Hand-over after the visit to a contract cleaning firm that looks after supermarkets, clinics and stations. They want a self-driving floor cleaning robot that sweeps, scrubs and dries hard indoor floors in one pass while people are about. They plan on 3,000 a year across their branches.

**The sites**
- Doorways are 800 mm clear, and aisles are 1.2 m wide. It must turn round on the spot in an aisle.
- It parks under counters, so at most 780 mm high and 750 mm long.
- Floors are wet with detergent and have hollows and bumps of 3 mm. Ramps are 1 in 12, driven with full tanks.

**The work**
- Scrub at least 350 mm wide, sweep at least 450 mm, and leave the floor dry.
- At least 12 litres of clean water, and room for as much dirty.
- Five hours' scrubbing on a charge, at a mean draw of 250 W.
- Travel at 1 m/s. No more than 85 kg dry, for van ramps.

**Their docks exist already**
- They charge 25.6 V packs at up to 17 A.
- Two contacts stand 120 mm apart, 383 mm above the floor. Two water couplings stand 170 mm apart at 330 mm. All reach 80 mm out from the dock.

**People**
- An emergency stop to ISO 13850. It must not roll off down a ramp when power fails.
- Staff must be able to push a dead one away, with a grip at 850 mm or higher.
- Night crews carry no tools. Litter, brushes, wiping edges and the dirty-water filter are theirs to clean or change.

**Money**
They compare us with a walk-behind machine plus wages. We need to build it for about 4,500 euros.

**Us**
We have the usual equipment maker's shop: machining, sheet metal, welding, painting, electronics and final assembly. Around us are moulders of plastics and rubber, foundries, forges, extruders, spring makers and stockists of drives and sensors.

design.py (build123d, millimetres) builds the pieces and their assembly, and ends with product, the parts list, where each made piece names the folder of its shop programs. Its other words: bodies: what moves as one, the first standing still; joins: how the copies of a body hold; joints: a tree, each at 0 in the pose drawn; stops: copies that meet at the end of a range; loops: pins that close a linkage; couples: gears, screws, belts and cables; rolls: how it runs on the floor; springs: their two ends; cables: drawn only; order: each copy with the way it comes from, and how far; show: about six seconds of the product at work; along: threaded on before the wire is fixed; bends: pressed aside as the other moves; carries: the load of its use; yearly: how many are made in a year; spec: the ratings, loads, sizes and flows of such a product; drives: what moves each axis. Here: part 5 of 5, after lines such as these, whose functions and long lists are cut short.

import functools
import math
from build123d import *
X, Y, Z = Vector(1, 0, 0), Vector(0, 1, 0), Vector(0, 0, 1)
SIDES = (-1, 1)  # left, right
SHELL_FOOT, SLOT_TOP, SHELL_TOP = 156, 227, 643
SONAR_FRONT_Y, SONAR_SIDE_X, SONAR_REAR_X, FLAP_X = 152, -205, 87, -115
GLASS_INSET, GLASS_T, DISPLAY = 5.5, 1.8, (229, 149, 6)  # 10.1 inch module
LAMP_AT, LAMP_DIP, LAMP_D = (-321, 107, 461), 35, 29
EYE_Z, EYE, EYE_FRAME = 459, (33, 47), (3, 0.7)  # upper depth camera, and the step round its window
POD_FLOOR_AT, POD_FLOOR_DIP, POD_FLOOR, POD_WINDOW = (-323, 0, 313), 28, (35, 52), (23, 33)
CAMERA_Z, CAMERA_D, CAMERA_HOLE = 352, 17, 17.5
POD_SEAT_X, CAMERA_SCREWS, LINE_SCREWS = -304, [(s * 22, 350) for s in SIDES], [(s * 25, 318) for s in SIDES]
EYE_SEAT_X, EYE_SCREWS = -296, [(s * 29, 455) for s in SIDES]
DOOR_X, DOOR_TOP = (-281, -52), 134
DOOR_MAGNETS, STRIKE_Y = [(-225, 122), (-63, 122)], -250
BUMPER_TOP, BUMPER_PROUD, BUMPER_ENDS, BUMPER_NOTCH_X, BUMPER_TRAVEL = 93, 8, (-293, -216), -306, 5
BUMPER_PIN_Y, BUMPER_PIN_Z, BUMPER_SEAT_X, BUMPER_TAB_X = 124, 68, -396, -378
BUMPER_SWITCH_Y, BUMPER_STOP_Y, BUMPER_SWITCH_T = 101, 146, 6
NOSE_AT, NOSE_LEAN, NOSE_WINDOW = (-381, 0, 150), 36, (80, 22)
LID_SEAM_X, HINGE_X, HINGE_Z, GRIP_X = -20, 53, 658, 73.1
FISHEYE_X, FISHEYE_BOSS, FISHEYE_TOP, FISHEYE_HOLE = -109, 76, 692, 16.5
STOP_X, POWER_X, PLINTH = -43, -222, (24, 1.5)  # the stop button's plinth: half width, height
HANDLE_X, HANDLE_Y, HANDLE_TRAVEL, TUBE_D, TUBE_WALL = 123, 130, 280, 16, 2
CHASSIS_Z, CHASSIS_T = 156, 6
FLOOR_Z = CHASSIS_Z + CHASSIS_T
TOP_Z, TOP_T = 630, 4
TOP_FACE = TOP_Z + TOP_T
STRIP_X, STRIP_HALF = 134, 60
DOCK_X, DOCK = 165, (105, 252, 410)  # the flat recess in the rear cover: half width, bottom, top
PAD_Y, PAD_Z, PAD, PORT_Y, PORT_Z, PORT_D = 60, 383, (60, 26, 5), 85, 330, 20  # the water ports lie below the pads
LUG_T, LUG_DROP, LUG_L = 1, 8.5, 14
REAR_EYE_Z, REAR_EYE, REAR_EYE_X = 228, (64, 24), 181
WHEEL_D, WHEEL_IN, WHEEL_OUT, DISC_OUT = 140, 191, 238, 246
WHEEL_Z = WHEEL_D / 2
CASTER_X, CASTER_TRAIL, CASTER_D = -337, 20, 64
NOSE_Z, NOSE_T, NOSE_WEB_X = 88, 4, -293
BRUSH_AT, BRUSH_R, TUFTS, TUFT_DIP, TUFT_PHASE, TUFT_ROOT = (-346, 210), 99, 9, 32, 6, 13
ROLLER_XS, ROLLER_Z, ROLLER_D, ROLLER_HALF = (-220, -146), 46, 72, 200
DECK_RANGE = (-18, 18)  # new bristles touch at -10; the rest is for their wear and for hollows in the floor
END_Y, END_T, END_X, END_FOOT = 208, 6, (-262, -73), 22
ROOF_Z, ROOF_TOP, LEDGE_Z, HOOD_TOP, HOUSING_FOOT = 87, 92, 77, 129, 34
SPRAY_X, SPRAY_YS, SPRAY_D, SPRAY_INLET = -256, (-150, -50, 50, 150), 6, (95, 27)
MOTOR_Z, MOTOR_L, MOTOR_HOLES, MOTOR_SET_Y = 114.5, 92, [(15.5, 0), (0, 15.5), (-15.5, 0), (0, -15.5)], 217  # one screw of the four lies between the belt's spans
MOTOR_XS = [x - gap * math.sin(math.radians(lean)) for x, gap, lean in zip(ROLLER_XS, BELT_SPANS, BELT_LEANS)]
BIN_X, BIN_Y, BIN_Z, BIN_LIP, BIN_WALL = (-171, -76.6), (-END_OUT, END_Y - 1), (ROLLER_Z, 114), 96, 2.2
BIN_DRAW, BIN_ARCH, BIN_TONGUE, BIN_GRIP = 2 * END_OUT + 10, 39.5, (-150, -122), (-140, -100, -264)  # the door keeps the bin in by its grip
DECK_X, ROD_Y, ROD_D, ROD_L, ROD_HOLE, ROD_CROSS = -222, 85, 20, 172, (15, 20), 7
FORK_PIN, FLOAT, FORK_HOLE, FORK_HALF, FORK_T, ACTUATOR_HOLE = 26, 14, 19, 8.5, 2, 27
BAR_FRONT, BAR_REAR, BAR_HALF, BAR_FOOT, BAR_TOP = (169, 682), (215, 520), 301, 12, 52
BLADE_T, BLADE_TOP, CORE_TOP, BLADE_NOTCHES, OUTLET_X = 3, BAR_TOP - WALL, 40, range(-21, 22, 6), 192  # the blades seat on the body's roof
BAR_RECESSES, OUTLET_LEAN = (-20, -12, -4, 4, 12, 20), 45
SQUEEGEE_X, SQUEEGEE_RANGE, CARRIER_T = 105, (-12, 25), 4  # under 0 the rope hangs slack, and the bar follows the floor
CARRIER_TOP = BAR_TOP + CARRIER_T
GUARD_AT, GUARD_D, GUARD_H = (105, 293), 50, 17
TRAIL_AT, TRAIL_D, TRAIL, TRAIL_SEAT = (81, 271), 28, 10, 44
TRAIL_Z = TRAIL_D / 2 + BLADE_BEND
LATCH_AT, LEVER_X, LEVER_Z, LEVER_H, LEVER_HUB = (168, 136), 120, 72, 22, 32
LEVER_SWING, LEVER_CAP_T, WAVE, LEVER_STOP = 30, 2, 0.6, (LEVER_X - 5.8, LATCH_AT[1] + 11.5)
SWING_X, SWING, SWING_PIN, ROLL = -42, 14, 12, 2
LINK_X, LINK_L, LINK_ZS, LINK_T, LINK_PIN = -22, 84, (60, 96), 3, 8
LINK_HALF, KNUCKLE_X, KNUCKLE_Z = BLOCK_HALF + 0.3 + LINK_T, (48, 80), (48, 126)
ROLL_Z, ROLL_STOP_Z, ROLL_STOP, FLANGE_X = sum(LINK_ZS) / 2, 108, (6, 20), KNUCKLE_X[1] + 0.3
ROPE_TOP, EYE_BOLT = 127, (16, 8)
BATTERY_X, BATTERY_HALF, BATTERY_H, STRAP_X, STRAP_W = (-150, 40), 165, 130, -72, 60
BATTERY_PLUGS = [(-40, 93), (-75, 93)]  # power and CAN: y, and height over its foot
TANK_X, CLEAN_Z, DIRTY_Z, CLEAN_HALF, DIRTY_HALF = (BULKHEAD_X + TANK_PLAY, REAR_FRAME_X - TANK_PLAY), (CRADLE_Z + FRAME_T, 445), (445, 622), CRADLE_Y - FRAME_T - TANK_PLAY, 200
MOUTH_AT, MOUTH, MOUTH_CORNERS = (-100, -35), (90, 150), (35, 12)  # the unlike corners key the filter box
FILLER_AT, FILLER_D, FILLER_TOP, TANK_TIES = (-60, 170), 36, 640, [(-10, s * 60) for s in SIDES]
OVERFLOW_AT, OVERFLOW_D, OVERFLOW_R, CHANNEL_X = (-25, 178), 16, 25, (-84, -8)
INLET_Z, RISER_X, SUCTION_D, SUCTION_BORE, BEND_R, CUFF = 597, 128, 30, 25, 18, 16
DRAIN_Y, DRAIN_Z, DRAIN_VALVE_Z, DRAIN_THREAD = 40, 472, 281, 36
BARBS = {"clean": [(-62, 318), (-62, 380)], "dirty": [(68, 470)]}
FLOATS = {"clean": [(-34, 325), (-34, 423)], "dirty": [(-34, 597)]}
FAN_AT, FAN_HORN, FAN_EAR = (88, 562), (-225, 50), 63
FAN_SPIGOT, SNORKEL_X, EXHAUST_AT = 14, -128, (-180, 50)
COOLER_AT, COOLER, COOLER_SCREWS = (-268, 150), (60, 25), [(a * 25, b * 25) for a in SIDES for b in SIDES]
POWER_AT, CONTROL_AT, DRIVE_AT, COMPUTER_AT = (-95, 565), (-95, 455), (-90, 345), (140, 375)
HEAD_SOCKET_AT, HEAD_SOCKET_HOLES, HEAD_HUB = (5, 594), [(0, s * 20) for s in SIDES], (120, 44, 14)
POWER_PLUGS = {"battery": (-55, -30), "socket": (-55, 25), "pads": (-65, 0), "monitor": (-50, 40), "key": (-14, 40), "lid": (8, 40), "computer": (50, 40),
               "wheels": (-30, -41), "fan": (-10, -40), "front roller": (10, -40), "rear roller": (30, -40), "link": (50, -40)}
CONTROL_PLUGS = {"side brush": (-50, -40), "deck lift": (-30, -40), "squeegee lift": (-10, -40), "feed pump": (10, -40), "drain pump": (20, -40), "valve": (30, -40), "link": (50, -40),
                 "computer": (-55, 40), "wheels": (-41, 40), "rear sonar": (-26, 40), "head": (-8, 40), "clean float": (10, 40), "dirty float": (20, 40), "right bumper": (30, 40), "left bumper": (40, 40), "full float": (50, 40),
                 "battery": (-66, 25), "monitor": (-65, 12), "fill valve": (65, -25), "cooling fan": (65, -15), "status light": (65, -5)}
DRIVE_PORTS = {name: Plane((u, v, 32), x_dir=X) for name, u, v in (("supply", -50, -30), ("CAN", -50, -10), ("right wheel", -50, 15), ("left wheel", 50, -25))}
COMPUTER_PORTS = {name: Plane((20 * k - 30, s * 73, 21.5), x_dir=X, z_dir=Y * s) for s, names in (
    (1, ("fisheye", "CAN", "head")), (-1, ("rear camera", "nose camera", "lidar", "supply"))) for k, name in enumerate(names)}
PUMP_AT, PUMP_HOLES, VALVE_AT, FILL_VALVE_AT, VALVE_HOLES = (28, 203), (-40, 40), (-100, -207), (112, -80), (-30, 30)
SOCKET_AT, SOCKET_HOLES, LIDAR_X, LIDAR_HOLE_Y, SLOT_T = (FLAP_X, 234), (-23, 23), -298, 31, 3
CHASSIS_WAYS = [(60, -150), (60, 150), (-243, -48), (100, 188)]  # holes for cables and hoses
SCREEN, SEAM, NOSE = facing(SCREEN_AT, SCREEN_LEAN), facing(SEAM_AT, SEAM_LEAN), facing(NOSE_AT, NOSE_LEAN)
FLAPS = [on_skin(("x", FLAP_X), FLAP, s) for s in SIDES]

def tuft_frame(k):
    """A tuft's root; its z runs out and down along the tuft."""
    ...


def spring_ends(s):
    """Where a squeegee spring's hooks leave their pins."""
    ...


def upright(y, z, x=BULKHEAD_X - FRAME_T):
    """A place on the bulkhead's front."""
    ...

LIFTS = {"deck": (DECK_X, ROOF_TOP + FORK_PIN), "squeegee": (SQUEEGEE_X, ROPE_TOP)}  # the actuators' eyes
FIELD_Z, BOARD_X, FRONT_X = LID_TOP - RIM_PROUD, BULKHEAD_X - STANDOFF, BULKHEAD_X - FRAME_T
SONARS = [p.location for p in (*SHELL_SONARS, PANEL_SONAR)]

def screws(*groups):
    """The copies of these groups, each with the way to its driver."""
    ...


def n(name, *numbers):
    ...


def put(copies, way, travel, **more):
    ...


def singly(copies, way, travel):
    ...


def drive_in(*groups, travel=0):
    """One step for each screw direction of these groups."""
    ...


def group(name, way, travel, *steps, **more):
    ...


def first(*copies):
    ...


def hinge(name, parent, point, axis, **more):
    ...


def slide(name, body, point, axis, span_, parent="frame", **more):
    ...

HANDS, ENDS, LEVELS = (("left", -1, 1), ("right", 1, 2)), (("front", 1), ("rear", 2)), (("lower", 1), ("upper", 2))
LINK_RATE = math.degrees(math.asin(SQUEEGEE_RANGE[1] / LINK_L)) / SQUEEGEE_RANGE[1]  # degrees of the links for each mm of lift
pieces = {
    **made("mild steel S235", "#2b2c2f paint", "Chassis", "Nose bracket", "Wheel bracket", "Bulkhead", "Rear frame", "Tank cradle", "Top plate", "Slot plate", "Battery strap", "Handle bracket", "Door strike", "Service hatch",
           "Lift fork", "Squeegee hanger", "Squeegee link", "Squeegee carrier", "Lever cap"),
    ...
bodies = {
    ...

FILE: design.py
    **{f"{end} roller": [*n("Roller brush", k), *n("Idler shaft", k), *n("Drive shaft", k), *n("Drive pin", k), *n("Roller pulley", k), *n("Bearing inner ring", k, k + 2, k + 4), *screws(f"{end} pulley")] for end, k in ENDS},
    **{f"{end} roller rotor": [*n("Roller motor shaft", k), *n("Motor pulley", k), *screws(f"{end} motor pulley")] for end, k in ENDS},
    "squeegee rod": n("Actuator rod", 2), "squeegee swing": ["Swing block-1", *n("Spring anchor", 1, 2)], "roll block": ["Roll block-1", "Roll stop pin-1", *n("Spring anchor", 3, 4)],
    **{f"{level} link": [*n("Squeegee link", k), *n("Link pin", 2 * k - 1, 2 * k), *n("Link pin clip", 2 * k - 1, 2 * k)] for level, k in LEVELS},
    "squeegee": ["Squeegee carrier-1", "Squeegee body-1", "Squeegee core-1", "Front blade-1", "Rear blade-1", "Outlet elbow-1", "Roll sleeve-1", "Eye bolt-1", "Lock nut M6-7", *n("Insert M5", *range(1, 9)), *n("Hand knob", 1, 2, 3, 4),
                 *(copy for name in ("Latch collar", "Lever stop pin", "Lever sleeve", "Lever wave washer", "Lever cap", "Roller sleeve", "Squeegee caster stem", "Lock nut M5", "Lock nut M6") for copy in n(name, 1, 2)),
                 *screws("latch collars", "guard rollers", "levers", "roll")],
    **{f"{hand} {body}": n(piece, k) for hand, _, k in HANDS for body, piece in (("lever", "Lever"), ("guard roller", "Guard roller"), ("squeegee caster", "Squeegee caster fork"), ("squeegee wheel", "Squeegee caster wheel"))},
    **{f"{hand} flap": n("Side flap", k) for hand, _, k in HANDS},
    "bumper": ["Bumper-1", *n("Bumper sleeve", 1, 2), *screws("bumper")],
    "filler plug": n("Filler plug"), "drain valve": n("Drain valve sleeve"),
    "lid": ["Lid-1", *n("Hinge cap", 1, 2), *n("Magnet", 3, 4), "Fisheye camera-1", "Fisheye window-1", "Stop button-1", "Stop button head-1", "Stop button nut-1", "Power button-1", "Panel nut-1", *screws("fisheye")],
    "handle": ["Handle grip-1", *n("Handle tube", 1, 2), *n("Handle stop pin", 1, 2)],
}

CLEAN_FITTINGS = [*n("Tank barb", 1, 2), *n("Float switch", 1, 2), "Filler pipe-1", "Overflow pipe-1"]
DIRTY_FITTINGS = ["Tank barb-3", "Float switch-3", "Inlet pipe-1", "Drain elbow-1", "Snorkel-1", *n("Tank boss", 1, 2)]

# Machine screws without a lock nut, set screws and axle nuts go in with medium thread locker; the bearings' rings with retaining compound.
joins = [
    *([f"Sonar plate-{k}", "Front shell-1" if k < 5 else "Right panel-1", "snap"] for k in range(1, 6)),
    *([f"Ultrasonic sensor-{k}", f"Sonar plate-{k}", "glue"] for k in range(1, 6)),
    *([f"Standoff-{k}", "Bulkhead-1", "press"] for k in range(1, 9)), *([tuft_, "Brush hub-1", "press"] for tuft_ in n("Brush tuft", *range(1, TUFTS + 1))),
    *([f"Insert M5-{k}", "Squeegee body-1" if k < 5 else "Squeegee core-1", "press"] for k in range(1, 9)),
    *([f"Dowel-{k}", "Chassis-1" if k < 5 else "Roller housing-1", "press"] for k in range(1, 9)),
    *([f"Spring anchor-{k}", "Swing block-1" if k < 3 else "Roll block-1", "press"] for k in range(1, 5)), ["Roll stop pin-1", "Roll block-1", "press"],
    *(join for k in (1, 2) for join in (
        [f"Bearing outer ring-{k}", "Idler plate-1", "press"], [f"Bearing inner ring-{k}", f"Idler shaft-{k}", "press"], [f"Drive pin-{k}", f"Drive shaft-{k}", "press"],
        *([f"Bearing {ring_} ring-{k + row}", f"{seat}-{k}", "press"] for ring_, seat in (("outer", "Bearing cartridge"), ("inner", "Drive shaft")) for row in (2, 4)),
        [f"Magnet-{k}", "Roller door-1", "glue"], [f"Magnet-{k + 2}", "Lid-1", "glue"],
        [f"Fill light-{k}", "Front shell-1", "glue"], [f"Bumper contact pad-{k}", "Nose bracket-1", "glue"], [f"Hinge cap-{k}", "Lid-1", "press"],
        [f"Lever stop pin-{k}", "Squeegee carrier-1", "press"], [f"Handle tube-{k}", "Handle grip-1", "glue"], [f"Handle stop pin-{k}", f"Handle tube-{k}", "press"],
        [f"Tank pad-{k}", "Bulkhead-1", "glue"], [f"Tank pad-{k + 2}", "Rear frame-1", "glue"], [f"Tank pad-{k + 4}", "Tank cradle-1", "glue"])),
    *([fitting, "Clean tank-1", "weld"] for fitting in CLEAN_FITTINGS), *([fitting, "Dirty tank-1", "weld"] for fitting in DIRTY_FITTINGS),
    ["Clean tank-1", "Tank cradle-1", "rests"], ["Dirty tank-1", "Clean tank-1", "rests"], ["Filter box-1", "Dirty tank-1", "rests"],
    ["Tank gasket-1", "Tank cover-1", "glue"], ["Strap pad-1", "Battery strap-1", "glue"], ["Fan sleeve-1", "Suction fan-1", "press"], ["Fan sleeve-1", "Snorkel-1", "press"],
    ["Silencer-1", "Suction fan-1", "press"], ["Spray rail-1", "Roller housing-1", "press"], ["Outlet elbow-1", "Squeegee core-1", "press"],
    ["Front blade-1", "Squeegee core-1", "clamp"], ["Rear blade-1", "Squeegee body-1", "clamp"],
    # The screen is bonded with elastic foam tape, whose thickness is left out
    ["Touch glass-1", "Bezel-1", "glue"], ["Display-1", "Touch glass-1", "glue"], ["Head hub-1", "Display-1", "glue"], ["Fisheye window-1", "Lid-1", "glue"], ["Status LED strip-1", "Top plate-1", "glue"],
]

joints = [
    *(hinge(f"{hand} wheel", "frame", (0, s * WHEEL_IN, WHEEL_Z), Y) for hand, s, _ in HANDS),
    hinge("caster swivel", "frame", (CASTER_X, 0, NOSE_Z - 10), Z), hinge("caster wheels", "caster swivel", (CASTER_X + CASTER_TRAIL, 0, CASTER_D / 2), Y),
    hinge("side brush", "frame", (*BRUSH_AT, NOSE_Z), Z),
    slide("deck lift", "deck rod", (DECK_X, 0, FLOOR_Z), Z, DECK_RANGE, holds_by=["Lift actuator-1", "Actuator rod-1"]),
    slide("deck float", "brush deck", (DECK_X, 0, FLOOR_Z), Z, (0, FLOAT), "deck rod"),
    *(joint for end, k in ENDS for joint in (
        hinge(f"{end} roller", "brush deck", (ROLLER_XS[k - 1], END_Y, ROLLER_Z), Y), hinge(f"{end} roller rotor", "brush deck", (MOTOR_XS[k - 1], END_Y, MOTOR_Z), Y))),
    slide("door", "door", (sum(DOOR_X) / 2, STRIKE_Y, DOOR_MAGNETS[0][1]), -Y, (0, BIN_DRAW + 30), loose=True),  # its magnets hold it on the strike
    slide("bin", "bin", (BIN_X[1], 0, BIN_Z[0]), -Y, (0, BIN_DRAW), "brush deck", comes_out=True),
    slide("squeegee lift", "squeegee rod", (SQUEEGEE_X, 0, FLOOR_Z), Z, SQUEEGEE_RANGE, holds_by=["Lift actuator-2", "Actuator rod-2"]),
    hinge("squeegee swing", "frame", (SWING_X, 0, ROLL_Z), Z, range=[-SWING, SWING], holds_by="load"),
    *(hinge(f"{level} link", "squeegee swing", (LINK_X, 0, LINK_ZS[k - 1]), -Y) for level, k in LEVELS),
    hinge("roll block", "lower link", (LINK_X + LINK_L, 0, LINK_ZS[0]), Y),
    {**hinge("squeegee roll", "roll block", (sum(KNUCKLE_X) / 2, 0, ROLL_Z), X, range=[-ROLL, ROLL], holds_by="load", after={"squeegee lift": SQUEEGEE_RANGE[1]}), "moves": "squeegee"},
    *(joint for hand, s, k in HANDS for joint in (
        hinge(f"{hand} lever", "squeegee", (LEVER_X, s * LATCH_AT[1], LEVER_Z), Z * s, range=[0, LEVER_SWING], holds_by=[f"Lever wave washer-{k}", f"Lever-{k}"]),
        hinge(f"{hand} guard roller", "squeegee", (GUARD_AT[0], s * GUARD_AT[1], BAR_TOP), Z),
        hinge(f"{hand} squeegee caster", "squeegee", (TRAIL_AT[0], s * TRAIL_AT[1], TRAIL_SEAT), Z),
        hinge(f"{hand} squeegee wheel", f"{hand} squeegee caster", (TRAIL_AT[0] - TRAIL, s * TRAIL_AT[1], TRAIL_Z), Y))),
    # The flaps are soft plugs that pull out; their tethers are left out
    *(slide(f"{hand} flap", f"{hand} flap", FLAPS[k - 1].origin, FLAPS[k - 1].z_dir, (0, 30), loose=True) for hand, _, k in HANDS),
    slide("filler plug", "filler plug", (*FILLER_AT, FILLER_TOP), Z, (0, 18), loose=True, after={"lid": 90}),
    hinge("drain valve", "frame", (DOCK_X, DRAIN_Y, DRAIN_VALVE_Z), X, holds_by=["Drain valve-1", "Drain valve sleeve-1"]),
    slide("bumper", "bumper", (BUMPER_TAB_X, 0, BUMPER_PIN_Z), X, (0, BUMPER_TRAVEL)),
    hinge("lid", "frame", (HINGE_X, 0, HINGE_Z), Y, range=[0, 90], holds_by=["Hinge wave washer-1", "Lid-1"]),
    slide("handle", "handle", (HANDLE_X, 0, TOP_Z), Z, (0, HANDLE_TRAVEL), holds_by=["Friction ring-1", "Handle tube-1"]),
]

UP, DOWN, BACK, AHEAD = Z, -Z, X, -X


def sonar_steps(k):
    way = Plane(SONARS[k - 1]).z_dir
    return group(f"sonar {k}", way, 25, first(f"Sonar plate-{k}"), put(n("Ultrasonic sensor", k), -way, 20))


def bearing(k, way, travel=10):
    return put([f"Bearing outer ring-{k}", f"Bearing inner ring-{k}"], way, travel)


def cartridge_steps(end, k):
    """The bare shaft takes its pin in a V-block and its inboard bearing by the inner ring; that bearing enters the cartridge by its outer ring.
    The outboard bearing is pressed by both rings at once, with the shaft's end and the cartridge's flange on one stepped anvil."""
    shaft = group(f"{end} drive shaft", -Y, 35, first(f"Drive shaft-{k}"), put(n("Drive pin", k), UP, 22), bearing(k + 2, Y, 35))
    return group(f"{end} cartridge", Y, 40, first(f"Bearing cartridge-{k}"), *shaft, bearing(k + 4, Y, 25))


def link_steps(k):
    """Both pins of a link, each with its clip."""
    return [put(n("Link pin", 2 * k - 1, 2 * k), Y, 50), *singly(n("Link pin clip", 2 * k - 1, 2 * k), AHEAD, 12)]


order = [
    first("Chassis-1"), put(n("Grommet", *range(1, len(CHASSIS_WAYS) + 1)), UP, 12), put(n("Dowel", 1, 2, 3, 4), DOWN, 10),
    put(n("Guide bush", 1, 2), UP, 20), *drive_in("lift bushes"), *(put([f"Lift actuator-{k}", f"Actuator rod-{k}"], UP, 110) for k in (1, 2)), *drive_in("actuators"),
    put(n("Lift fork"), DOWN, 25), put(n("Lift pin"), BACK, 24), put(n("Lift pin clip"), -Y, 12),
    *group("nose", DOWN, 60, first("Nose bracket-1"), put(["Side brush motor-1", "Side brush shaft-1"], UP, 45), *drive_in("brush motor"),
           put(["Caster plate-1", "Caster fork-1", "Caster wheels-1"], DOWN, 30), *drive_in("caster"), put(n("Lock nut M6", 3, 4, 5, 6), UP, 20), put(n("Bumper contact pad", 1, 2), AHEAD, 10),
           *group("side brush", DOWN, 30, first("Brush hub-1"), *(put([f"Brush tuft-{k + 1}"], tuft_frame(k).z_dir, 16) for k in range(TUFTS))), *drive_in("brush hub", travel=120)),
    *drive_in("nose bracket"), put(n("Door strike"), DOWN, 20), *drive_in("strike"),
    *group("deck cover", UP, 260, first("Deck cover-1"), put(n("Nose depth camera"), -NOSE.z_dir, 30), *drive_in("nose camera")), put(n("Rear apron"), UP, 60), *drive_in("deck cover", travel=150),
    put(n("Bumper spring", 1, 2), AHEAD, 30), put(n("Bumper"), AHEAD, 230), put(n("Bumper sleeve", 1, 2), BACK, 26), *drive_in("bumper"),
    *(step for hand, s, k in HANDS for step in group(f"{hand} wheel", DOWN, 170, first(f"Wheel bracket-{k}"), put([f"Hub motor stator-{k}", f"Hub motor rotor-{k}", f"Tyre-{k}"], Y * s, 25),
                                                      put(n("Axle nut", k), -Y * s, 20), put(n("Wheel disc", k), Y * s, 10), *drive_in(f"{hand} disc"))),
    *drive_in("wheel brackets"),
    *group("brush deck", DOWN, 260, first("Roller housing-1"), put(n("Dowel", 5, 6), -Y, 10), put(n("Dowel", 7, 8), Y, 10), put(n("Spray rail"), UP, 12),
           *group("roller drive", Y, 115, first("Drive plate-1"), put(n("Right skirt"), -Y, 10), put(n("Right strip"), -Y, 10), *drive_in("right skirt"),
                  *(step for end, k in ENDS for step in cartridge_steps(end, k)), *drive_in("cartridges"),
                  put(n("Roller pulley", 1, 2), Y, 16), *drive_in("front pulley", "rear pulley"),
                  *(put([f"Roller motor-{k}", f"Roller motor shaft-{k}"], -Y, 30) for k in (1, 2)), put(n("Motor pulley", 1, 2), Y, 22), *drive_in("front motor pulley", "rear motor pulley")),
           # The belts are endless: they slip over the pulleys before the motors are slid out in their slots
           *drive_in("drive plate"), {"put": ["Front belt-1", "Rear belt-1"], "in_place": "wound"}, *drive_in("roller motors", travel=25), put(n("Belt guard"), Y, 25), *drive_in("guard"),
           put(n("Guide rod", 1, 2), UP, 20), put(n("Deck spring", 1, 2), UP, ROD_L + 5)),
    # The rods' screws are tightened with the rods in their bushes, which set their pitch.
    *drive_in("deck rods", "deck fork"), put(n("Roller brush", 1, 2), -Y, 430),
    *group("idler", -Y, 35, first("Idler plate-1"), put(n("Bearing cap", 1, 2), -Y, 8), *drive_in("idler caps"), bearing(1, Y), bearing(2, Y), put(n("Idler shaft", 1, 2), Y, 12),
           put(n("Skirt"), -Y, 10), put(n("Skirt strip"), -Y, 10), *drive_in("skirt")),
    put(n("Thumb screw", 1, 2), -Y, 14), put(n("Litter bin"), -Y, 500),
    *group("linkage", DOWN, 140, first("Squeegee hanger-1"), *group("swing block", BACK, 50, first("Swing block-1"), *(put(n("Spring anchor", k), Y * s, 20) for _, s, k in HANDS)),
           put(n("Thrust washer", 1, 2), BACK, 50), put(n("Swing pin"), UP, 140), put(n("Swing pin clip", 1, 2), AHEAD, 16),
           put(n("Squeegee link", 1, 2), BACK, 30),
           *group("carrier", BACK, 40, first("Squeegee carrier-1"), put(n("Lever stop pin", 1, 2), UP, 6),
                  *group("roll block", AHEAD, 10, first("Roll block-1"), *(put(n("Spring anchor", k + 2), Y * s, 20) for _, s, k in HANDS), put(n("Roll stop pin"), BACK, 18)),
                  put(n("Roll sleeve"), AHEAD, 36), *drive_in("roll"), put(n("Lock nut M6", 7), BACK, 14), put(n("Eye bolt"), UP, 10),
                  *group("squeegee", BACK, 160, first("Squeegee body-1"), put(n("Insert M5", 1, 2, 3, 4), UP, 12), put(n("Front blade"), DOWN, 40), put(n("Rear blade"), DOWN, 40),
                         *group("core", DOWN, 70, first("Squeegee core-1"), put(n("Insert M5", 5, 6, 7, 8), UP, 12)), put(n("Hand knob", 1, 2, 3, 4), UP, 14),
                         put(n("Latch collar", 1, 2), UP, 10), *drive_in("latch collars"), put(n("Guard roller", 1, 2), UP, 10), put(n("Roller sleeve", 1, 2), UP, 20), *drive_in("guard rollers"),
                         *(put([f"Squeegee caster {part}-{k}" for part in ("stem", "fork", "wheel")], DOWN, 20) for k in (1, 2)), put(n("Lock nut M6", 1, 2), UP, 12)),
                  put(n("Lever sleeve", 1, 2), UP, 40), put(n("Lever", 1, 2), UP, 40), put(n("Lever wave washer", 1, 2), UP, 10), put(n("Lever cap", 1, 2), UP, 10), *drive_in("levers"), put(n("Lock nut M5", 1, 2), DOWN, 60)),
           *link_steps(1), *link_steps(2), *(put(n("Squeegee spring", k), Y * s, 14) for _, s, k in HANDS)),
    *drive_in("hanger", travel=140), {"put": n("Outlet elbow"), "path": [[0, 0, 16], [70, 0, 0]]},
    *group("door", -Y, 30, first("Roller door-1"), put(n("Magnet", 1, 2), Y, 6)),
    put(n("Battery"), UP, 140), *group("strap", UP, 140, first("Battery strap-1"), put(n("Strap pad"), DOWN, 135)), *drive_in("strap"), put([*n("Pump", 1, 2), *n("Water valve", 1, 2)], UP, 80), *drive_in("pumps", travel=140),
    put(n("Slot plate"), UP, 70), *drive_in("slot plate"), put(["Lidar-1", "Charging socket-1", "Key switch-1", "Cooling fan-1"], UP, 45), *drive_in("slot units", "cooler"),
    *group("bulkhead", UP, 140, first("Bulkhead-1"), put(n("Standoff", *range(1, 9)), BACK, 12), put(["Power board-1", "Control board-1"], AHEAD, 20), *drive_in("boards"),
           put(["Wheel drive-1", "Computer-1", "Head socket-1"], AHEAD, 20), *drive_in("units", travel=50), put(n("Tank pad", 1, 2), BACK, 30)),
    *group("rear frame", UP, 140, first("Rear frame-1"), put(n("Handle bracket", 1, 2), BACK, 20), *drive_in("handle brackets"), put(n("Tank pad", 3, 4), AHEAD, 30),
           put(n("Friction ring", 1, 2), UP, 5), put(n("Handle bush", 1, 2), UP, 10), *drive_in("handle bushes")),
    *drive_in("feet"), *group("cradle", UP, 380, first("Tank cradle-1"), *(put(n("Tank pad", k + 4), -Y * s, 10) for _, s, k in HANDS)), *drive_in("cradle"),
    # Every fitting is welded on the bench, and each tank is leak-tested there; it drops in, and lifts out again for the battery.
    *group("clean tank", UP, 350, first("Clean tank-1"), put(CLEAN_FITTINGS[:4], BACK, 58), put(CLEAN_FITTINGS[4:], UP, 8)),
    *group("dirty tank", UP, 215, first("Dirty tank-1"), {"put": n("Snorkel"), "path": [[35, 0, 0], [0, MOUTH_AT[1] - FAN_AT[0], 0], [0, 0, 90]]},
           put(DIRTY_FITTINGS[:4], BACK, 160), put(n("Tank boss", 1, 2), UP, 5)),
    put(n("Filter box"), UP, 110), *group("fan", AHEAD, 55, first("Suction fan-1"), put(n("Fan sleeve"), BACK, 16), put(n("Silencer"), DOWN, 20)), *drive_in("fan"),
    *group("top", UP, 60, first("Top plate-1"), put(n("Handle bush", 3, 4), DOWN, 10), *drive_in("top bushes"), put(n("Top cover"), UP, 10), *drive_in("top cover"), put(n("Status LED strip"), UP, 5), put(n("Lid grommet"), DOWN, 8)),
    *drive_in("top plate"), *group("tank cover", UP, 25, first("Tank cover-1"), put(n("Tank gasket"), DOWN, 10)), put(n("Thumb screw", 3, 4), UP, 14), put(n("Filler plug"), UP, 18),
    put(n("Light guide"), UP, 30), *drive_in("light guide"),
    *group("handle", UP, 420, first("Handle grip-1"), put(n("Handle tube", 1, 2), DOWN, 30)), put(n("Handle stop pin", 1, 2), BACK, 26),
    *group("rear cover", UP, 0, first("Rear cover-1"), put(n("Rear camera"), AHEAD, 20), *drive_in("rear camera"), put([*n("Charging pad", 1, 2), *n("Dock port", 1, 2)], BACK, 30), put(n("Panel nut", 2, 3), AHEAD, 15), *drive_in("pads"),
           put(n("Cable lug", 1, 2), AHEAD, 8), put(n("Lug washer", 1, 2), AHEAD, 20), *drive_in("lugs", travel=20), put(["Drain valve-1", "Drain valve sleeve-1"], AHEAD, 55), put(n("Drain valve nut"), BACK, 50), path=[[0, 0, 7], [90, 0, 0]]),
    *drive_in("rear cover"),
    *group("front", UP, 520, first("Front shell-1"), put(["Upper depth camera-1", "Colour camera-1", "Line sensor-1"], BACK, 40), *drive_in("front sensors"), put(n("Fill light", 1, 2), AHEAD, 25),
           *group("screen", SEAM.z_dir, 20, first("Bezel-1"), *group("display", SCREEN.z_dir, 28, first("Touch glass-1"), put(n("Display"), -SCREEN.z_dir, 10), put(n("Head hub"), -SCREEN.z_dir, 10))), *drive_in("bezel"),
           *(step for k in range(1, 5) for step in sonar_steps(k))),
    # The shell's one lead is plugged in through the hatch, which also reaches the fuses.
    *drive_in("shell"), put(n("Service hatch"), UP, 15), put(n("Thumb screw", 5, 6), UP, 14), *(put([f"Side flap-{k}"], FLAPS[k - 1].z_dir, 12) for k in (1, 2)),
    *({"put": [f"{hand.title()} panel-1"], "path": [[0, 0, 7], [0, s * 90, 0]]} for hand, s, _ in HANDS), *drive_in("panels"), *sonar_steps(5),
    *group("lid", UP, 50, first("Lid-1"), put(n("Magnet", 3, 4), DOWN, 6), put(n("Fisheye camera"), DOWN, 20), *drive_in("fisheye"), put(n("Fisheye window"), UP, 5), put(["Stop button-1", "Stop button head-1"], UP, 35), put(n("Power button"), UP, 30),
           put(["Stop button nut-1", "Panel nut-1"], DOWN, 30)),
    *(step for _, s, k in HANDS for step in (put(n("Hinge wave washer", k), Y * s, 8), put(n("Hinge sleeve", k), Y * s, 10))), *drive_in("hinges"), *(put(n("Hinge cap", k), Y * s, 10) for _, s, k in HANDS),
]

BEND, BOARD_PLUG, HOSE = 3.5, 10, "#cfd8dc plastic"  # cables bend at 3.5 diameters; a plug's back stands 10 over its board
PIPE_Z, OVERFLOW_Y, OUTLET_WAY = FLOOR_Z + 32, OVERFLOW_AT[1] + 2 * OVERFLOW_R, Z.rotate(Axis.Y, -OUTLET_LEAN)
OUTLET_END = Vector(OUTLET_X - BEND_R, 0, BAR_TOP + 16) + (X * BEND_R).rotate(Axis.Y, -OUTLET_LEAN) + OUTLET_WAY * 4


def rounded(corners, radius):
    """Points and directions along a polyline whose corners are rounded."""
    corners = [Vector(p) for p in corners]
    ways = [(b - a).normalized() for a, b in zip(corners, corners[1:])]
    stations = [(corners[0], ways[0])]
    for p, a, b in zip(corners[1:], ways, ways[1:]):
        turn, inward = math.radians(a.get_angle(b)), (b - a * a.dot(b)).normalized()
        steps = math.ceil(turn / 0.55)
        for t in (turn * k / steps for k in range(steps + 1)):
            stations.append((p + (a * (math.sin(t) - math.tan(turn / 2)) + inward * (1 - math.cos(t))) * radius, a * math.cos(t) + inward * math.sin(t)))
    inner = [s for s, before in zip(stations[1:], stations) if min((s[0] - before[0]).length, (s[0] - corners[-1]).length) > 1]
    return [stations[0], *inner, (corners[-1], ways[-1])]


def run(d, *corners, finish="black rubber", **moving):
    """A cable along corners on the frame; moving: its further corners on one or more bodies, each of which it reaches by a free span."""
    legs = [("frame", corners)] * bool(corners) + [(body.replace("_", " "), points) for body, points in moving.items()]
    return {"d": d, "finish": finish, "through": [[body, [round(v, 2) for v in p], [round(v, 4) for v in way]] for body, points in legs for p, way in rounded(points, BEND * d)]}


def power(plug, aside=0):
    return (upright(*POWER_AT, BOARD_X) * Pos(POWER_PLUGS[plug][0] + aside, POWER_PLUGS[plug][1], BOARD_PLUG)).position


def control(plug):
    return (upright(*CONTROL_AT, BOARD_X) * Pos(*CONTROL_PLUGS[plug], BOARD_PLUG)).position


def drive(port):
    return (upright(*DRIVE_AT) * DRIVE_PORTS[port].offset(5).location).position


def computer(port):
    return (upright(*COMPUTER_AT) * COMPUTER_PORTS[port].offset(5).location).position


def barb(tank, k):
    return Vector(TANK_X[1] + 22, *BARBS[tank][k]) - Z * 22


def pump_port(s, outer):
    return Vector(PUMP_AT[0] + 18, s * (PUMP_AT[1] + outer * 9), FLOOR_Z + 62)


def sonar(k, u=0):
    """The way into the back of a sonar module."""
    return [(SONARS[k - 1] * Pos(u, 0, -depth)).position for depth in (28, 15)]


def head(u):
    """The way out of the head hub's back."""
    return [SCREEN.from_local_coords((u, 0, -GLASS_T - DISPLAY[2] - HEAD_HUB[2] - depth)) for depth in (0, 18)]


# Rails
#   +24V: battery, 25.6 V, 40 A fuse. Charged at up to 17 A from the socket or, through an ideal diode, from the dock pads (20 A fuse).
#   KEY: +24V through a 3 A fuse and the key switch. It feeds the 12 V converter, the control board's logic, the cooling fan and, through the stop button, the relays' coils.
#   DRIVES: +24V through relays K1 and K2 in series, one on each contact of the stop button. The control board holds the coils' returns, so it needs a reset after a stop,
#   and it looks for a welded relay or a bridged contact before each start. Behind it: WHEELS (20 A), FAN (10 A), ROLLERS (10 A) and VM (7.5 A).
#   +12V, 3 A: power board to the computer, which feeds display, lidar and cameras. +5V, 0.5 A and +3V3: control board, for sonars, controller and sensors.
# Drivers and inputs
#   Hub motors, their encoders and their brakes: the wheel drive. The brakes close when its supply falls. Roller motors and suction fan: their own drivers, on CAN.
#   Side brush with its Hall sensor, both actuators with their potentiometers: a DRV8871 each. Pumps, both valves and lights: a low-side switch each.
#   Bumper pads and three floats: inputs of the controller; the upper float of the clean tank shuts the fill valve. Sonars: its serial bus. Battery gauge: CAN.
#   Power button, touch glass, lidar and cameras: the computer. All that the front shell carries comes through the head hub and its one lead.
cables = [
    run(2.5, squeegee_rod=[(SQUEEGEE_X, 0, ROPE_TOP - 7), (SQUEEGEE_X, 0, ROPE_TOP - 10)], squeegee=[(SQUEEGEE_X, 0, CARRIER_TOP + EYE_BOLT[0] + 5), (SQUEEGEE_X, 0, CARRIER_TOP + EYE_BOLT[0] + 2)], finish="stainless steel"),  # lifting rope
    run(30, (RISER_X, 0, INLET_Z - BEND_R - 8), (RISER_X, 0, 510), (143, 0, 440), (143, 0, 215), finish="#2f3136 plastic", squeegee=[OUTLET_END + OUTLET_WAY * 2, OUTLET_END]),  # suction hose: squeegee to dirty tank
    run(30, (RISER_X, DRAIN_Y, DRAIN_Z - BEND_R - 8), (RISER_X, DRAIN_Y, DRAIN_VALVE_Z + BEND_R + 8), finish="#2f3136 plastic"),  # dirty tank to drain valve

    run(30, (*FAN_HORN, FAN_AT[1] - 230 + CUFF), (*FAN_HORN, 315), (*EXHAUST_AT, 215), (*EXHAUST_AT, CHASSIS_Z + 1), finish="#2f3136 plastic"),  # exhaust: silencer to the underside
    run(12, (OVERFLOW_AT[0], OVERFLOW_Y, 461), (OVERFLOW_AT[0], OVERFLOW_Y, 250), (100, OVERFLOW_Y, 235), (*CHASSIS_WAYS[3], 185), (*CHASSIS_WAYS[3], CHASSIS_Z - 6), finish=HOSE),  # overflow and vent of the clean tank
    run(8, (DOCK_X - 15, -PORT_Y, PORT_Z), (121, -PORT_Y, PORT_Z), (121, -PORT_Y, 285), (FILL_VALVE_AT[0], -166, PIPE_Z), (FILL_VALVE_AT[0], FILL_VALVE_AT[1] - 22, PIPE_Z), finish=HOSE),  # dock to fill valve
    run(8, (FILL_VALVE_AT[0], FILL_VALVE_AT[1] + 22, PIPE_Z), (FILL_VALVE_AT[0], -29, PIPE_Z), (FILL_VALVE_AT[0], -29, 235), (140, -62, 285), (140, -62, 310), barb("clean", 1) - Z * 13, barb("clean", 1), finish=HOSE),  # fill valve to clean tank
    run(8, barb("clean", 0), (119.5, -62, 265), (46, -62, 265), (46, -194, 265), pump_port(-1, -1), finish=HOSE),  # clean tank to feed pump
    run(8, pump_port(-1, 1), pump_port(-1, 1) + Z * 30, (-45, VALVE_AT[1], 254), (-45, VALVE_AT[1], PIPE_Z), (VALVE_AT[0] + 22, VALVE_AT[1], PIPE_Z), finish=HOSE),  # feed pump to valve
    run(8, (VALVE_AT[0] - 22, VALVE_AT[1], PIPE_Z), (-160, -207, 194), (-160, -53, 194), (-243, -53, 194), (-243, -53, 158), finish=HOSE, brush_deck=[(SPRAY_X, -10, 104), (SPRAY_X, SPRAY_INLET[0] - 18, LEDGE_Z + SPRAY_INLET[1])]),  # valve to spray rail
    run(8, barb("dirty", 0), (119.5, 68, 270), (46, 68, 270), (46, 194, 270), pump_port(1, -1), finish=HOSE),  # dirty tank to drain pump
    run(8, pump_port(1, 1), (46, 212, 275), (110, 212, 275), (110, 212, 215), (110, 85, 215), (110, 85, 330), (DOCK_X - 15, PORT_Y, PORT_Z), finish=HOSE),  # drain pump to dock
    run(10, power("battery"), (-250, -40, 535), (-250, -110, 535), (-250, -110, 255), (-250, -40, 255), (BATTERY_X[0] - 10, BATTERY_PLUGS[0][0], FLOOR_Z + BATTERY_PLUGS[0][1])),  # battery
    run(7, power("wheels"), (-260, -65, 524), (-260, -115, 524), (-260, -115, 315), (-260, -40, 315), drive("supply")),  # wheel drive supply
    run(7, drive("left wheel"), (-255, -140, 320), (-255, -140, 240), (-255, -220, 240), (-255, -220, 290), (60, -220, 290), (60, -148, 290), (60, -148, 128), (0, -148, 128), (0, -148, WHEEL_Z), (0, -173, WHEEL_Z)),  # left hub motor, with encoder and brake
    run(7, drive("right wheel"), (-260, -40, 360), (-260, -40, 270), (-155, -40, 270), (-155, 200, 270), (60, 200, 270), (60, 148, 270), (60, 148, 128), (0, 148, 128), (0, 148, WHEEL_Z), (0, 173, WHEEL_Z)),  # right hub motor, with encoder and brake
    run(6, power("front roller"), (-240, -105, 525), (-240, -105, 425), (-240, 0, 425), (-195, 0, 425), (-195, 0, 245), (-195, -44, 245), (-247, -44, 245), (-247, -44, 160), brush_deck=[(-258, 10, MOTOR_Z), (-268, 70, MOTOR_Z), (-268, END_Y - MOTOR_L, MOTOR_Z)]),  # front roller motor
    run(6, power("rear roller"), (-245, -125, 525), (-245, -125, 295), (-195, -125, 295), (-195, -125, 185), (-195, -44, 185), (-239, -44, 185), (-239, -44, 160), brush_deck=[(-242, 10, 106), (-242, END_Y - MOTOR_L, MOTOR_Z)]),  # rear roller motor
    run(6, power("link"), (-240, -145, 525), (-240, -145, 415), control("link")),  # control board: KEY, VM and CAN
    run(6, power("fan"), (-240, -85, 525), (-240, -85, 610), (-240, -15, 610), (-195, -15, 610), (-195, -15, 562), (-254, -15, 562), (-254, FAN_AT[0] - 36, FAN_AT[1])),  # suction fan
    run(7, power("socket"), (-240, -40, 590), (-240, -40, 540), (-240, 25, 540), (-240, 25, 260), (-165, 25, 260), (-165, 170, 260), (-115, 170, 260), (FLAP_X, 222, 260)),  # charging socket
    run(4, power("pads", 3.5), (-230, -33.5, 565), (-230, -205, 565), (110, -205, 565), (110, -205, 374.5), (110, -145, 374.5), (165, -145, 374.5), (165, -115, 374.5), (135, -115, 374.5), (135, -60, 374.5), (DOCK_X - LUG_L, -PAD_Y, PAD_Z - LUG_DROP)),  # dock pad, plus
    run(4, power("pads", -3.5), (-250, -26.5, 565), (-250, -26.5, 515), (-250, 205, 515), (110, 205, 515), (110, 205, 585), (110, 90, 585), (110, 90, 374.5), (110, 60, 374.5), (DOCK_X - LUG_L, PAD_Y, PAD_Z - LUG_DROP)),  # dock pad, minus
    run(4, power("key"), (-230, -81, 605), (-230, -81, 575), (-230, -195, 575), (-195, -195, 575), (-195, -195, 260), (-115, -195, 260), (FLAP_X, -222, 260)),  # key switch
    run(4, power("lid"), (-250, -103, 605), (-250, -103, 555), (-220, -103, 555), (-220, -103, 596), (-220, -205, 596), (20, -205, 596), (69, -202, 596), (69, -202, TOP_FACE + 2), lid=[(40, -197, 661), (STOP_X, -197, 661), (STOP_X, -11, 661)]),  # stop and power buttons
    run(3, lid=[(STOP_X - 11, 0, 658), (POWER_X + 9.5, 0, 658)]),  # on to the power button
    run(3, computer("fisheye"), (-210.5, 170, 505), (-255, 170, 505), (-255, -30, 505), (-230, -30, 505), (-230, -205, 505), (-230, -205, 588), (20, -205, 588), (74, -203, 588), (74, -203, TOP_FACE + 2), lid=[(40, -202.5, 661), (FISHEYE_X, -202.5, 668), (FISHEYE_X, -14, 668)]),  # fisheye camera
    run(4, power("monitor"), (-230, -45, 605), (-230, -90, 605), (-260, -90, 605), (-260, -30, 605), (-260, -30, 467), control("monitor")),  # relay and stop monitor
    run(4, power("computer"), (-265, -145, 605), (-265, -145, 280), (-265, 110, 280), (-210.5, 110, 280), computer("supply")),  # computer supply
    run(4, control("wheels"), (-245, -54, 495), (-245, -10, 495), (-245, -10, 335), (-245, -40, 335), drive("CAN")),  # CAN to the wheel drive
    run(4, control("computer"), (-230, -40, 495), (-230, -10, 495), (-260, -10, 495), (-260, 150, 495), (-210.5, 150, 495), computer("CAN")),  # CAN to the computer
    run(4, control("battery"), (-230, -29, 480), (-230, -75, 480), (-230, -75, 295), (-195, -75, 295), (-195, -75, 255), (BATTERY_X[0] - 10, BATTERY_PLUGS[1][0], FLOOR_Z + BATTERY_PLUGS[1][1])),  # CAN to the battery
    run(7, head(0)[0], (-280, 0, 567), (-245, *HEAD_SOCKET_AT), (FRONT_X - 26, *HEAD_SOCKET_AT)),  # head hub to its socket, which a hand reaches through the hatch
    run(5, (FRONT_X - 13, HEAD_SOCKET_AT[0] + 5, HEAD_SOCKET_AT[1] - 13), (-202, 10, 500), (-250, 10, 500), (-250, 130, 500), (-210.5, 130, 500), computer("head")),  # head socket to the computer: video, USB and 12 V
    run(4, (FRONT_X - 13, HEAD_SOCKET_AT[0] - 5, HEAD_SOCKET_AT[1] - 13), (-202, 0, 460), (-255, 0, 460), (-255, -87, 460), (-255, -87, 495), control("head")),  # head socket to the control board: sonars and lights
    run(4, *head(12), (-292, -12, 545), (EYE_SEAT_X + 10, 0, 520), (EYE_SEAT_X + 10, 0, EYE_Z + 28)),  # upper depth camera
    run(4, *head(-12), (-292, 12, 545), (-272, 12, 500), (-272, 12, 420), (POD_SEAT_X + 7, 0, 385), (POD_SEAT_X + 7, 0, CAMERA_Z + 14)),  # colour camera
    run(4, *head(24), (-292, -24, 545), (-272, -24, 500), (-272, -24, 350), (-272, 0, POD_FLOOR_AT[2]), (POD_SEAT_X + 16, 0, POD_FLOOR_AT[2])),  # line sensor
    run(3, *head(48), (-294.5, -48, 461), (-294.5, -107, 461), (LAMP_AT[0] + 14, -LAMP_AT[1], LAMP_AT[2])),  # left fill light
    run(3, *head(-48), (-294.5, 48, 461), (-294.5, 107, 461), (LAMP_AT[0] + 14, LAMP_AT[1], LAMP_AT[2])),  # right fill light
    run(3, *head(36), (-275, -36, 574.5), (-275, -36, 257.5), (-275, -131, 257.5), *sonar(1, -15)),  # left sonars
    run(3, *sonar(1, 15)[::-1], (-290, -161, 277), (-240, -205, 277), (-200, -205, 277), *sonar(3)),  # on to the left side
    run(3, *head(-36), (-275, 36, 574.5), (-275, 36, 310), (-296, 36, 310), (-296, 131, 310), *sonar(2, 15)),  # right sonars
    run(3, *sonar(2, -15)[::-1], (-290, 161, 277), (-240, 205, 277), (-200, 205, 277), *sonar(4)),  # on to the right side
    run(3, control("rear sonar"), (-265, -69, 495), (-265, -35, 495), (-265, -35, 290), (-265, 190, 290), (-265, 190, 245), (35, 190, 245), (35, 190, 283), (35, 228, 283), (81, 228, 283), *sonar(5)),  # rear sonar
    run(5, control("side brush"), (-230, -45, 415), (-230, -10, 415), (-230, -10, 285), (-230, 35, 285), (-230, 35, 170), (-340, 35, 170), (-340, 35, 120), (-305, 35, 120), (-305, 210, 120), (BRUSH_AT[0] + 21, BRUSH_AT[1], 120)),  # side brush motor
    run(5, control("deck lift"), (-230, -65, 415), (-230, -65, 290), (-230, -100, 290), (-230, -100, 250), (-265, -100, 250), (-265, 0, 250), (DECK_X - 18, 0, 250)),  # deck actuator
    run(5, control("squeegee lift"), (-240, -85, 415), (-240, -85, 240), (-240, -180, 240), (45, -180, 240), (45, -180, 205), (45, 0, 205), (45, 0, 250), (SQUEEGEE_X - 18, 0, 250)),  # squeegee actuator
    run(4, control("feed pump"), (-240, -105, 415), (-240, -105, 270), (-240, -203, 270), (-20, -203, 270), (-20, -170, 270), (-20, -170, 182), (-20, -203, 182), (PUMP_AT[0] - 30, -PUMP_AT[1], FLOOR_Z + 20)),  # feed pump
    run(4, control("drain pump"), (-230, -115, 415), (-230, -115, 235), (-155, -115, 235), (-155, 203, 235), (-75, 203, 235), (-75, 203, 182), (PUMP_AT[0] - 30, PUMP_AT[1], FLOOR_Z + 20)),  # drain pump
    run(4, control("valve"), (-230, -125, 415), (-230, -125, 310), (-230, -155, 310), (-230, -155, 250), (-230, -207, 250), (-100, -207, 250), (*VALVE_AT, FLOOR_Z + 48)),  # valve
    run(4, control("fill valve"), (-230, -160, 430), (-230, -210, 430), (-195, -210, 430), (-195, -210, 275), (45, -210, 275), (45, -80, 275), (112, -80, 275), (*FILL_VALVE_AT, FLOOR_Z + 48)),  # fill valve
    run(3, control("cooling fan"), (-265, -160, 440), (-265, -160, 270), (-265, 100, 270), (-225, 100, 270), (-225, 100, 245), (-225, 130, 245), (COOLER_AT[0] + COOLER[0] / 2, 130, 245)),  # cooling fan
    run(3, control("status light"), (-225, -160, 450), (-225, -220, 450), (120, -220, 450), (120, -185, 450), (155, -185, 450), (155, -72, 450), (134, -72, 450), (STRIP_X, -72, TOP_FACE + 1.5), (STRIP_X, -STRIP_HALF, TOP_FACE + 1.5)),  # status light
    run(3, control("left bumper"), (-225, -135, 495), (-225, -135, 425), (-225, -91, 425), (-225, -91, 305), (-250, -91, 305), (-250, -50, 305), (-250, -50, 170), (-340, -50, 170), (-340, -50, 140), (-381, -50, 140), (-381, -50, 68), (BUMPER_TAB_X - 3, 10 - BUMPER_SWITCH_Y, BUMPER_PIN_Z)),  # left bumper pad
    run(3, control("right bumper"), (-225, -125, 495), (-225, -125, 435), (-225, -85, 435), (-250, -85, 435), (-250, -30, 435), (-250, -30, 170), (-340, -30, 170), (-340, -30, 110), (-381, -30, 110), (-381, -30, 68), (BUMPER_TAB_X - 3, BUMPER_SWITCH_Y - 10, BUMPER_PIN_Z)),  # right bumper pad
    run(3, control("clean float"), (-230, -105, 495), (-230, -105, 445), (-230, -220, 445), (120, -220, 445), (120, -185, 445), (155, -185, 445), (155, -34, 445), (155, -34, 325), (TANK_X[1] + 10, *FLOATS["clean"][0])),  # clean tank, lower float
    run(3, control("full float"), (-225, -145, 495), (-225, -215, 495), (107.5, -215, 495), (107.5, -215, 423), (140, -215, 423), (140, -34, 423), (TANK_X[1] + 10, *FLOATS["clean"][1])),  # clean tank, upper float
    run(3, control("dirty float"), (-225, -115, 495), (-225, -115, 535), (-225, -175, 535), (-195, -175, 535), (-195, -175, 575), (-195, -205, 575), (107.5, -205, 575), (107.5, -34, 575), (130, -34, 575), (130, -34, 597), (TANK_X[1] + 10, *FLOATS["dirty"][0])),  # dirty tank float
    run(4, computer("lidar"), (-210.5, 130, 280), (-270, 130, 280), (-270, 100, 280), (-298, 100, 280), (-298, 0, 280), (LIDAR_X, 0, SLOT_TOP + SLOT_T + 18)),  # lidar
    run(4, computer("nose camera"), (-210.5, 150, 260), (-240, 150, 260), (-240, 45, 260), (-240, 45, 170), (-340, 45, 170), (-340, 45, 139.5), (-310, 45, 139.5), (-310, 75, 139.5), (-366.5, 75, 139.5), NOSE.from_local_coords((-NOSE_WINDOW[0] / 2, 0, -18))),  # nose depth camera
    run(4, computer("rear camera"), (-210.5, 170, 238), (-210.5, 210, 238), (-75, 210, 238), (-75, 180, 238), (172.5, 180, 238), (REAR_EYE_X - 8.5, REAR_EYE[0] / 2 + 2, REAR_EYE_Z + 10)),  # rear camera
]

product = {
    "name": "Floor cleaning robot (autonomous scrubber and sweeper)",
    "yearly": 3000,
    "pieces": pieces, "bodies": bodies, "joins": joins, "joints": joints, "order": order, "cables": cables,
    "stops": [{"joint": "bumper", "at": 0, "between": ["Bumper sleeve-1", "Nose bracket-1"]}, {"joint": "bumper", "at": BUMPER_TRAVEL, "between": ["Bumper-1", "Nose bracket-1"]},
              {"joint": "handle", "at": 0, "between": ["Handle grip-1", "Top plate-1"]}, {"joint": "handle", "at": HANDLE_TRAVEL, "between": ["Handle stop pin-1", "Handle bracket-1"]},
              *({"joint": "deck float", "at": end, "between": ["Lift fork-1", "Lift pin-1"]} for end in (0, FLOAT)),
              *({"joint": "squeegee swing", "at": s * SWING, "between": ["Swing block-1", "Squeegee hanger-1"]} for s in SIDES),
              *({"joint": "squeegee roll", "at": s * ROLL, "between": ["Squeegee carrier-1", "Roll stop pin-1"]} for s in SIDES),
              *({"joint": f"{hand} lever", "at": LEVER_SWING, "between": [f"Lever-{k}", f"Lever stop pin-{k}"]} for hand, _, k in HANDS),
              {"joint": "lid", "at": 0, "between": ["Lid-1", "Top plate-1"]}, {"joint": "lid", "at": 90, "between": ["Lid-1", "Handle grip-1"]}],
    "loops": [{"between": ["upper link", "roll block"], "at": [LINK_X + LINK_L, 0, LINK_ZS[1]], "axis": [0, 1, 0]}],
    "couples": [*({"follows": f"{end} roller rotor", "drive": f"{end} roller", "between": [f"Motor pulley-{k}", f"Roller pulley-{k}"], "belt": f"{end.title()} belt-1"} for end, k in ENDS),
                {"follows": "lower link", "drive": "squeegee lift", "ratio": LINK_RATE, "cable": True}],
    "springs": [spring for _, s, k in HANDS for spring in (
        {"copy": f"Deck spring-{k}", "from": ["brush deck", [DECK_X, s * ROD_Y, ROOF_TOP]], "to": ["frame", [DECK_X, s * ROD_Y, CHASSIS_Z]]},
        {"copy": f"Squeegee spring-{k}", "from": ["squeegee swing", list(spring_ends(s)[0])], "to": ["roll block", list(spring_ends(s)[1])]},
        {"copy": f"Bumper spring-{k}", "from": ["bumper", [BUMPER_SEAT_X, s * BUMPER_PIN_Y, BUMPER_PIN_Z]], "to": ["frame", [BUMPER_TAB_X, s * BUMPER_PIN_Y, BUMPER_PIN_Z]]})],
    "bends": [[f"Bumper contact pad-{k}", "Bumper-1"] for k in (1, 2)],
    "rolls": {"along": [-1, 0, 0], "wheels": [["left wheel", "Tyre-1"], ["right wheel", "Tyre-2"], ["caster wheels", "Caster wheels-1"]]},
    "drives": [
        *({"joint": f"{hand} wheel", "by": [f"Hub motor stator-{k}", f"Hub motor rotor-{k}"], "rated": 6, "peak": 16, "speed": 990, "brake": True} for hand, _, k in HANDS),
        {"joint": "side brush", "by": ["Side brush motor-1", "Side brush shaft-1"], "rated": 0.8, "peak": 1.6, "speed": 900},
        *({"joint": f"{end} roller", "by": [f"Roller motor-{k}", f"Roller motor shaft-{k}"], "rated": 0.85, "peak": 2, "speed": 4900} for end, k in ENDS),
        *({"joint": f"{name} lift", "by": [f"Lift actuator-{k}", f"Actuator rod-{k}"], "rated": 300, "peak": 450, "speed": 10, "brake": True} for k, name in enumerate(LIFTS, 1))],
    "carries": [{"on": ["Tank cradle-1"], "newtons": 300}],
    "show": [{"move": {"deck lift": DECK_RANGE[1], "squeegee lift": SQUEEGEE_RANGE[1]}, "seconds": 0.7}, {"move": {"deck lift": ROLLER_D / 2 - ROLLER_Z, "squeegee lift": 0}, "seconds": 0.8}, {"light": True, "seconds": 0.2},
             {"move": {"roll": 600, "side brush": 1080, "front roller": -2160, "rear roller": 2160}, "seconds": 3, "steady": True},
             {"move": {"squeegee swing": SWING - 2}, "seconds": 0.4}, {"move": {"squeegee swing": 0}, "seconds": 0.4},
             {"move": {"deck lift": 0, "handle": HANDLE_TRAVEL}, "seconds": 0.8}, {"move": {"handle": 0}, "seconds": 0.6}, {"move": {"lid": 80}, "seconds": 0.8}, {"move": {"lid": 0}, "seconds": 0.6}],
    # watts is the mean draw. The air's 0.15 bar is suction, with the hose blocked; the hoses beyond these mouths stand under cables
    "spec": {"grams": 75000, "size": [None, None, 695], "volts": 25.6, "watts": 250, "run_hours": 5,
             "flows": [{"of": "air", "bar": 0.15, "in": [RISER_X, 0, INLET_Z - 22], "out": [FRONT_X - 5, *FAN_AT], "bore": 20},
                       {"of": "water", "bar": 0.03, "in": [TANK_X[1] + 6, *BARBS["clean"][1]], "out": [TANK_X[1] + 6, *BARBS["clean"][0]], "bore": 5}]},
}
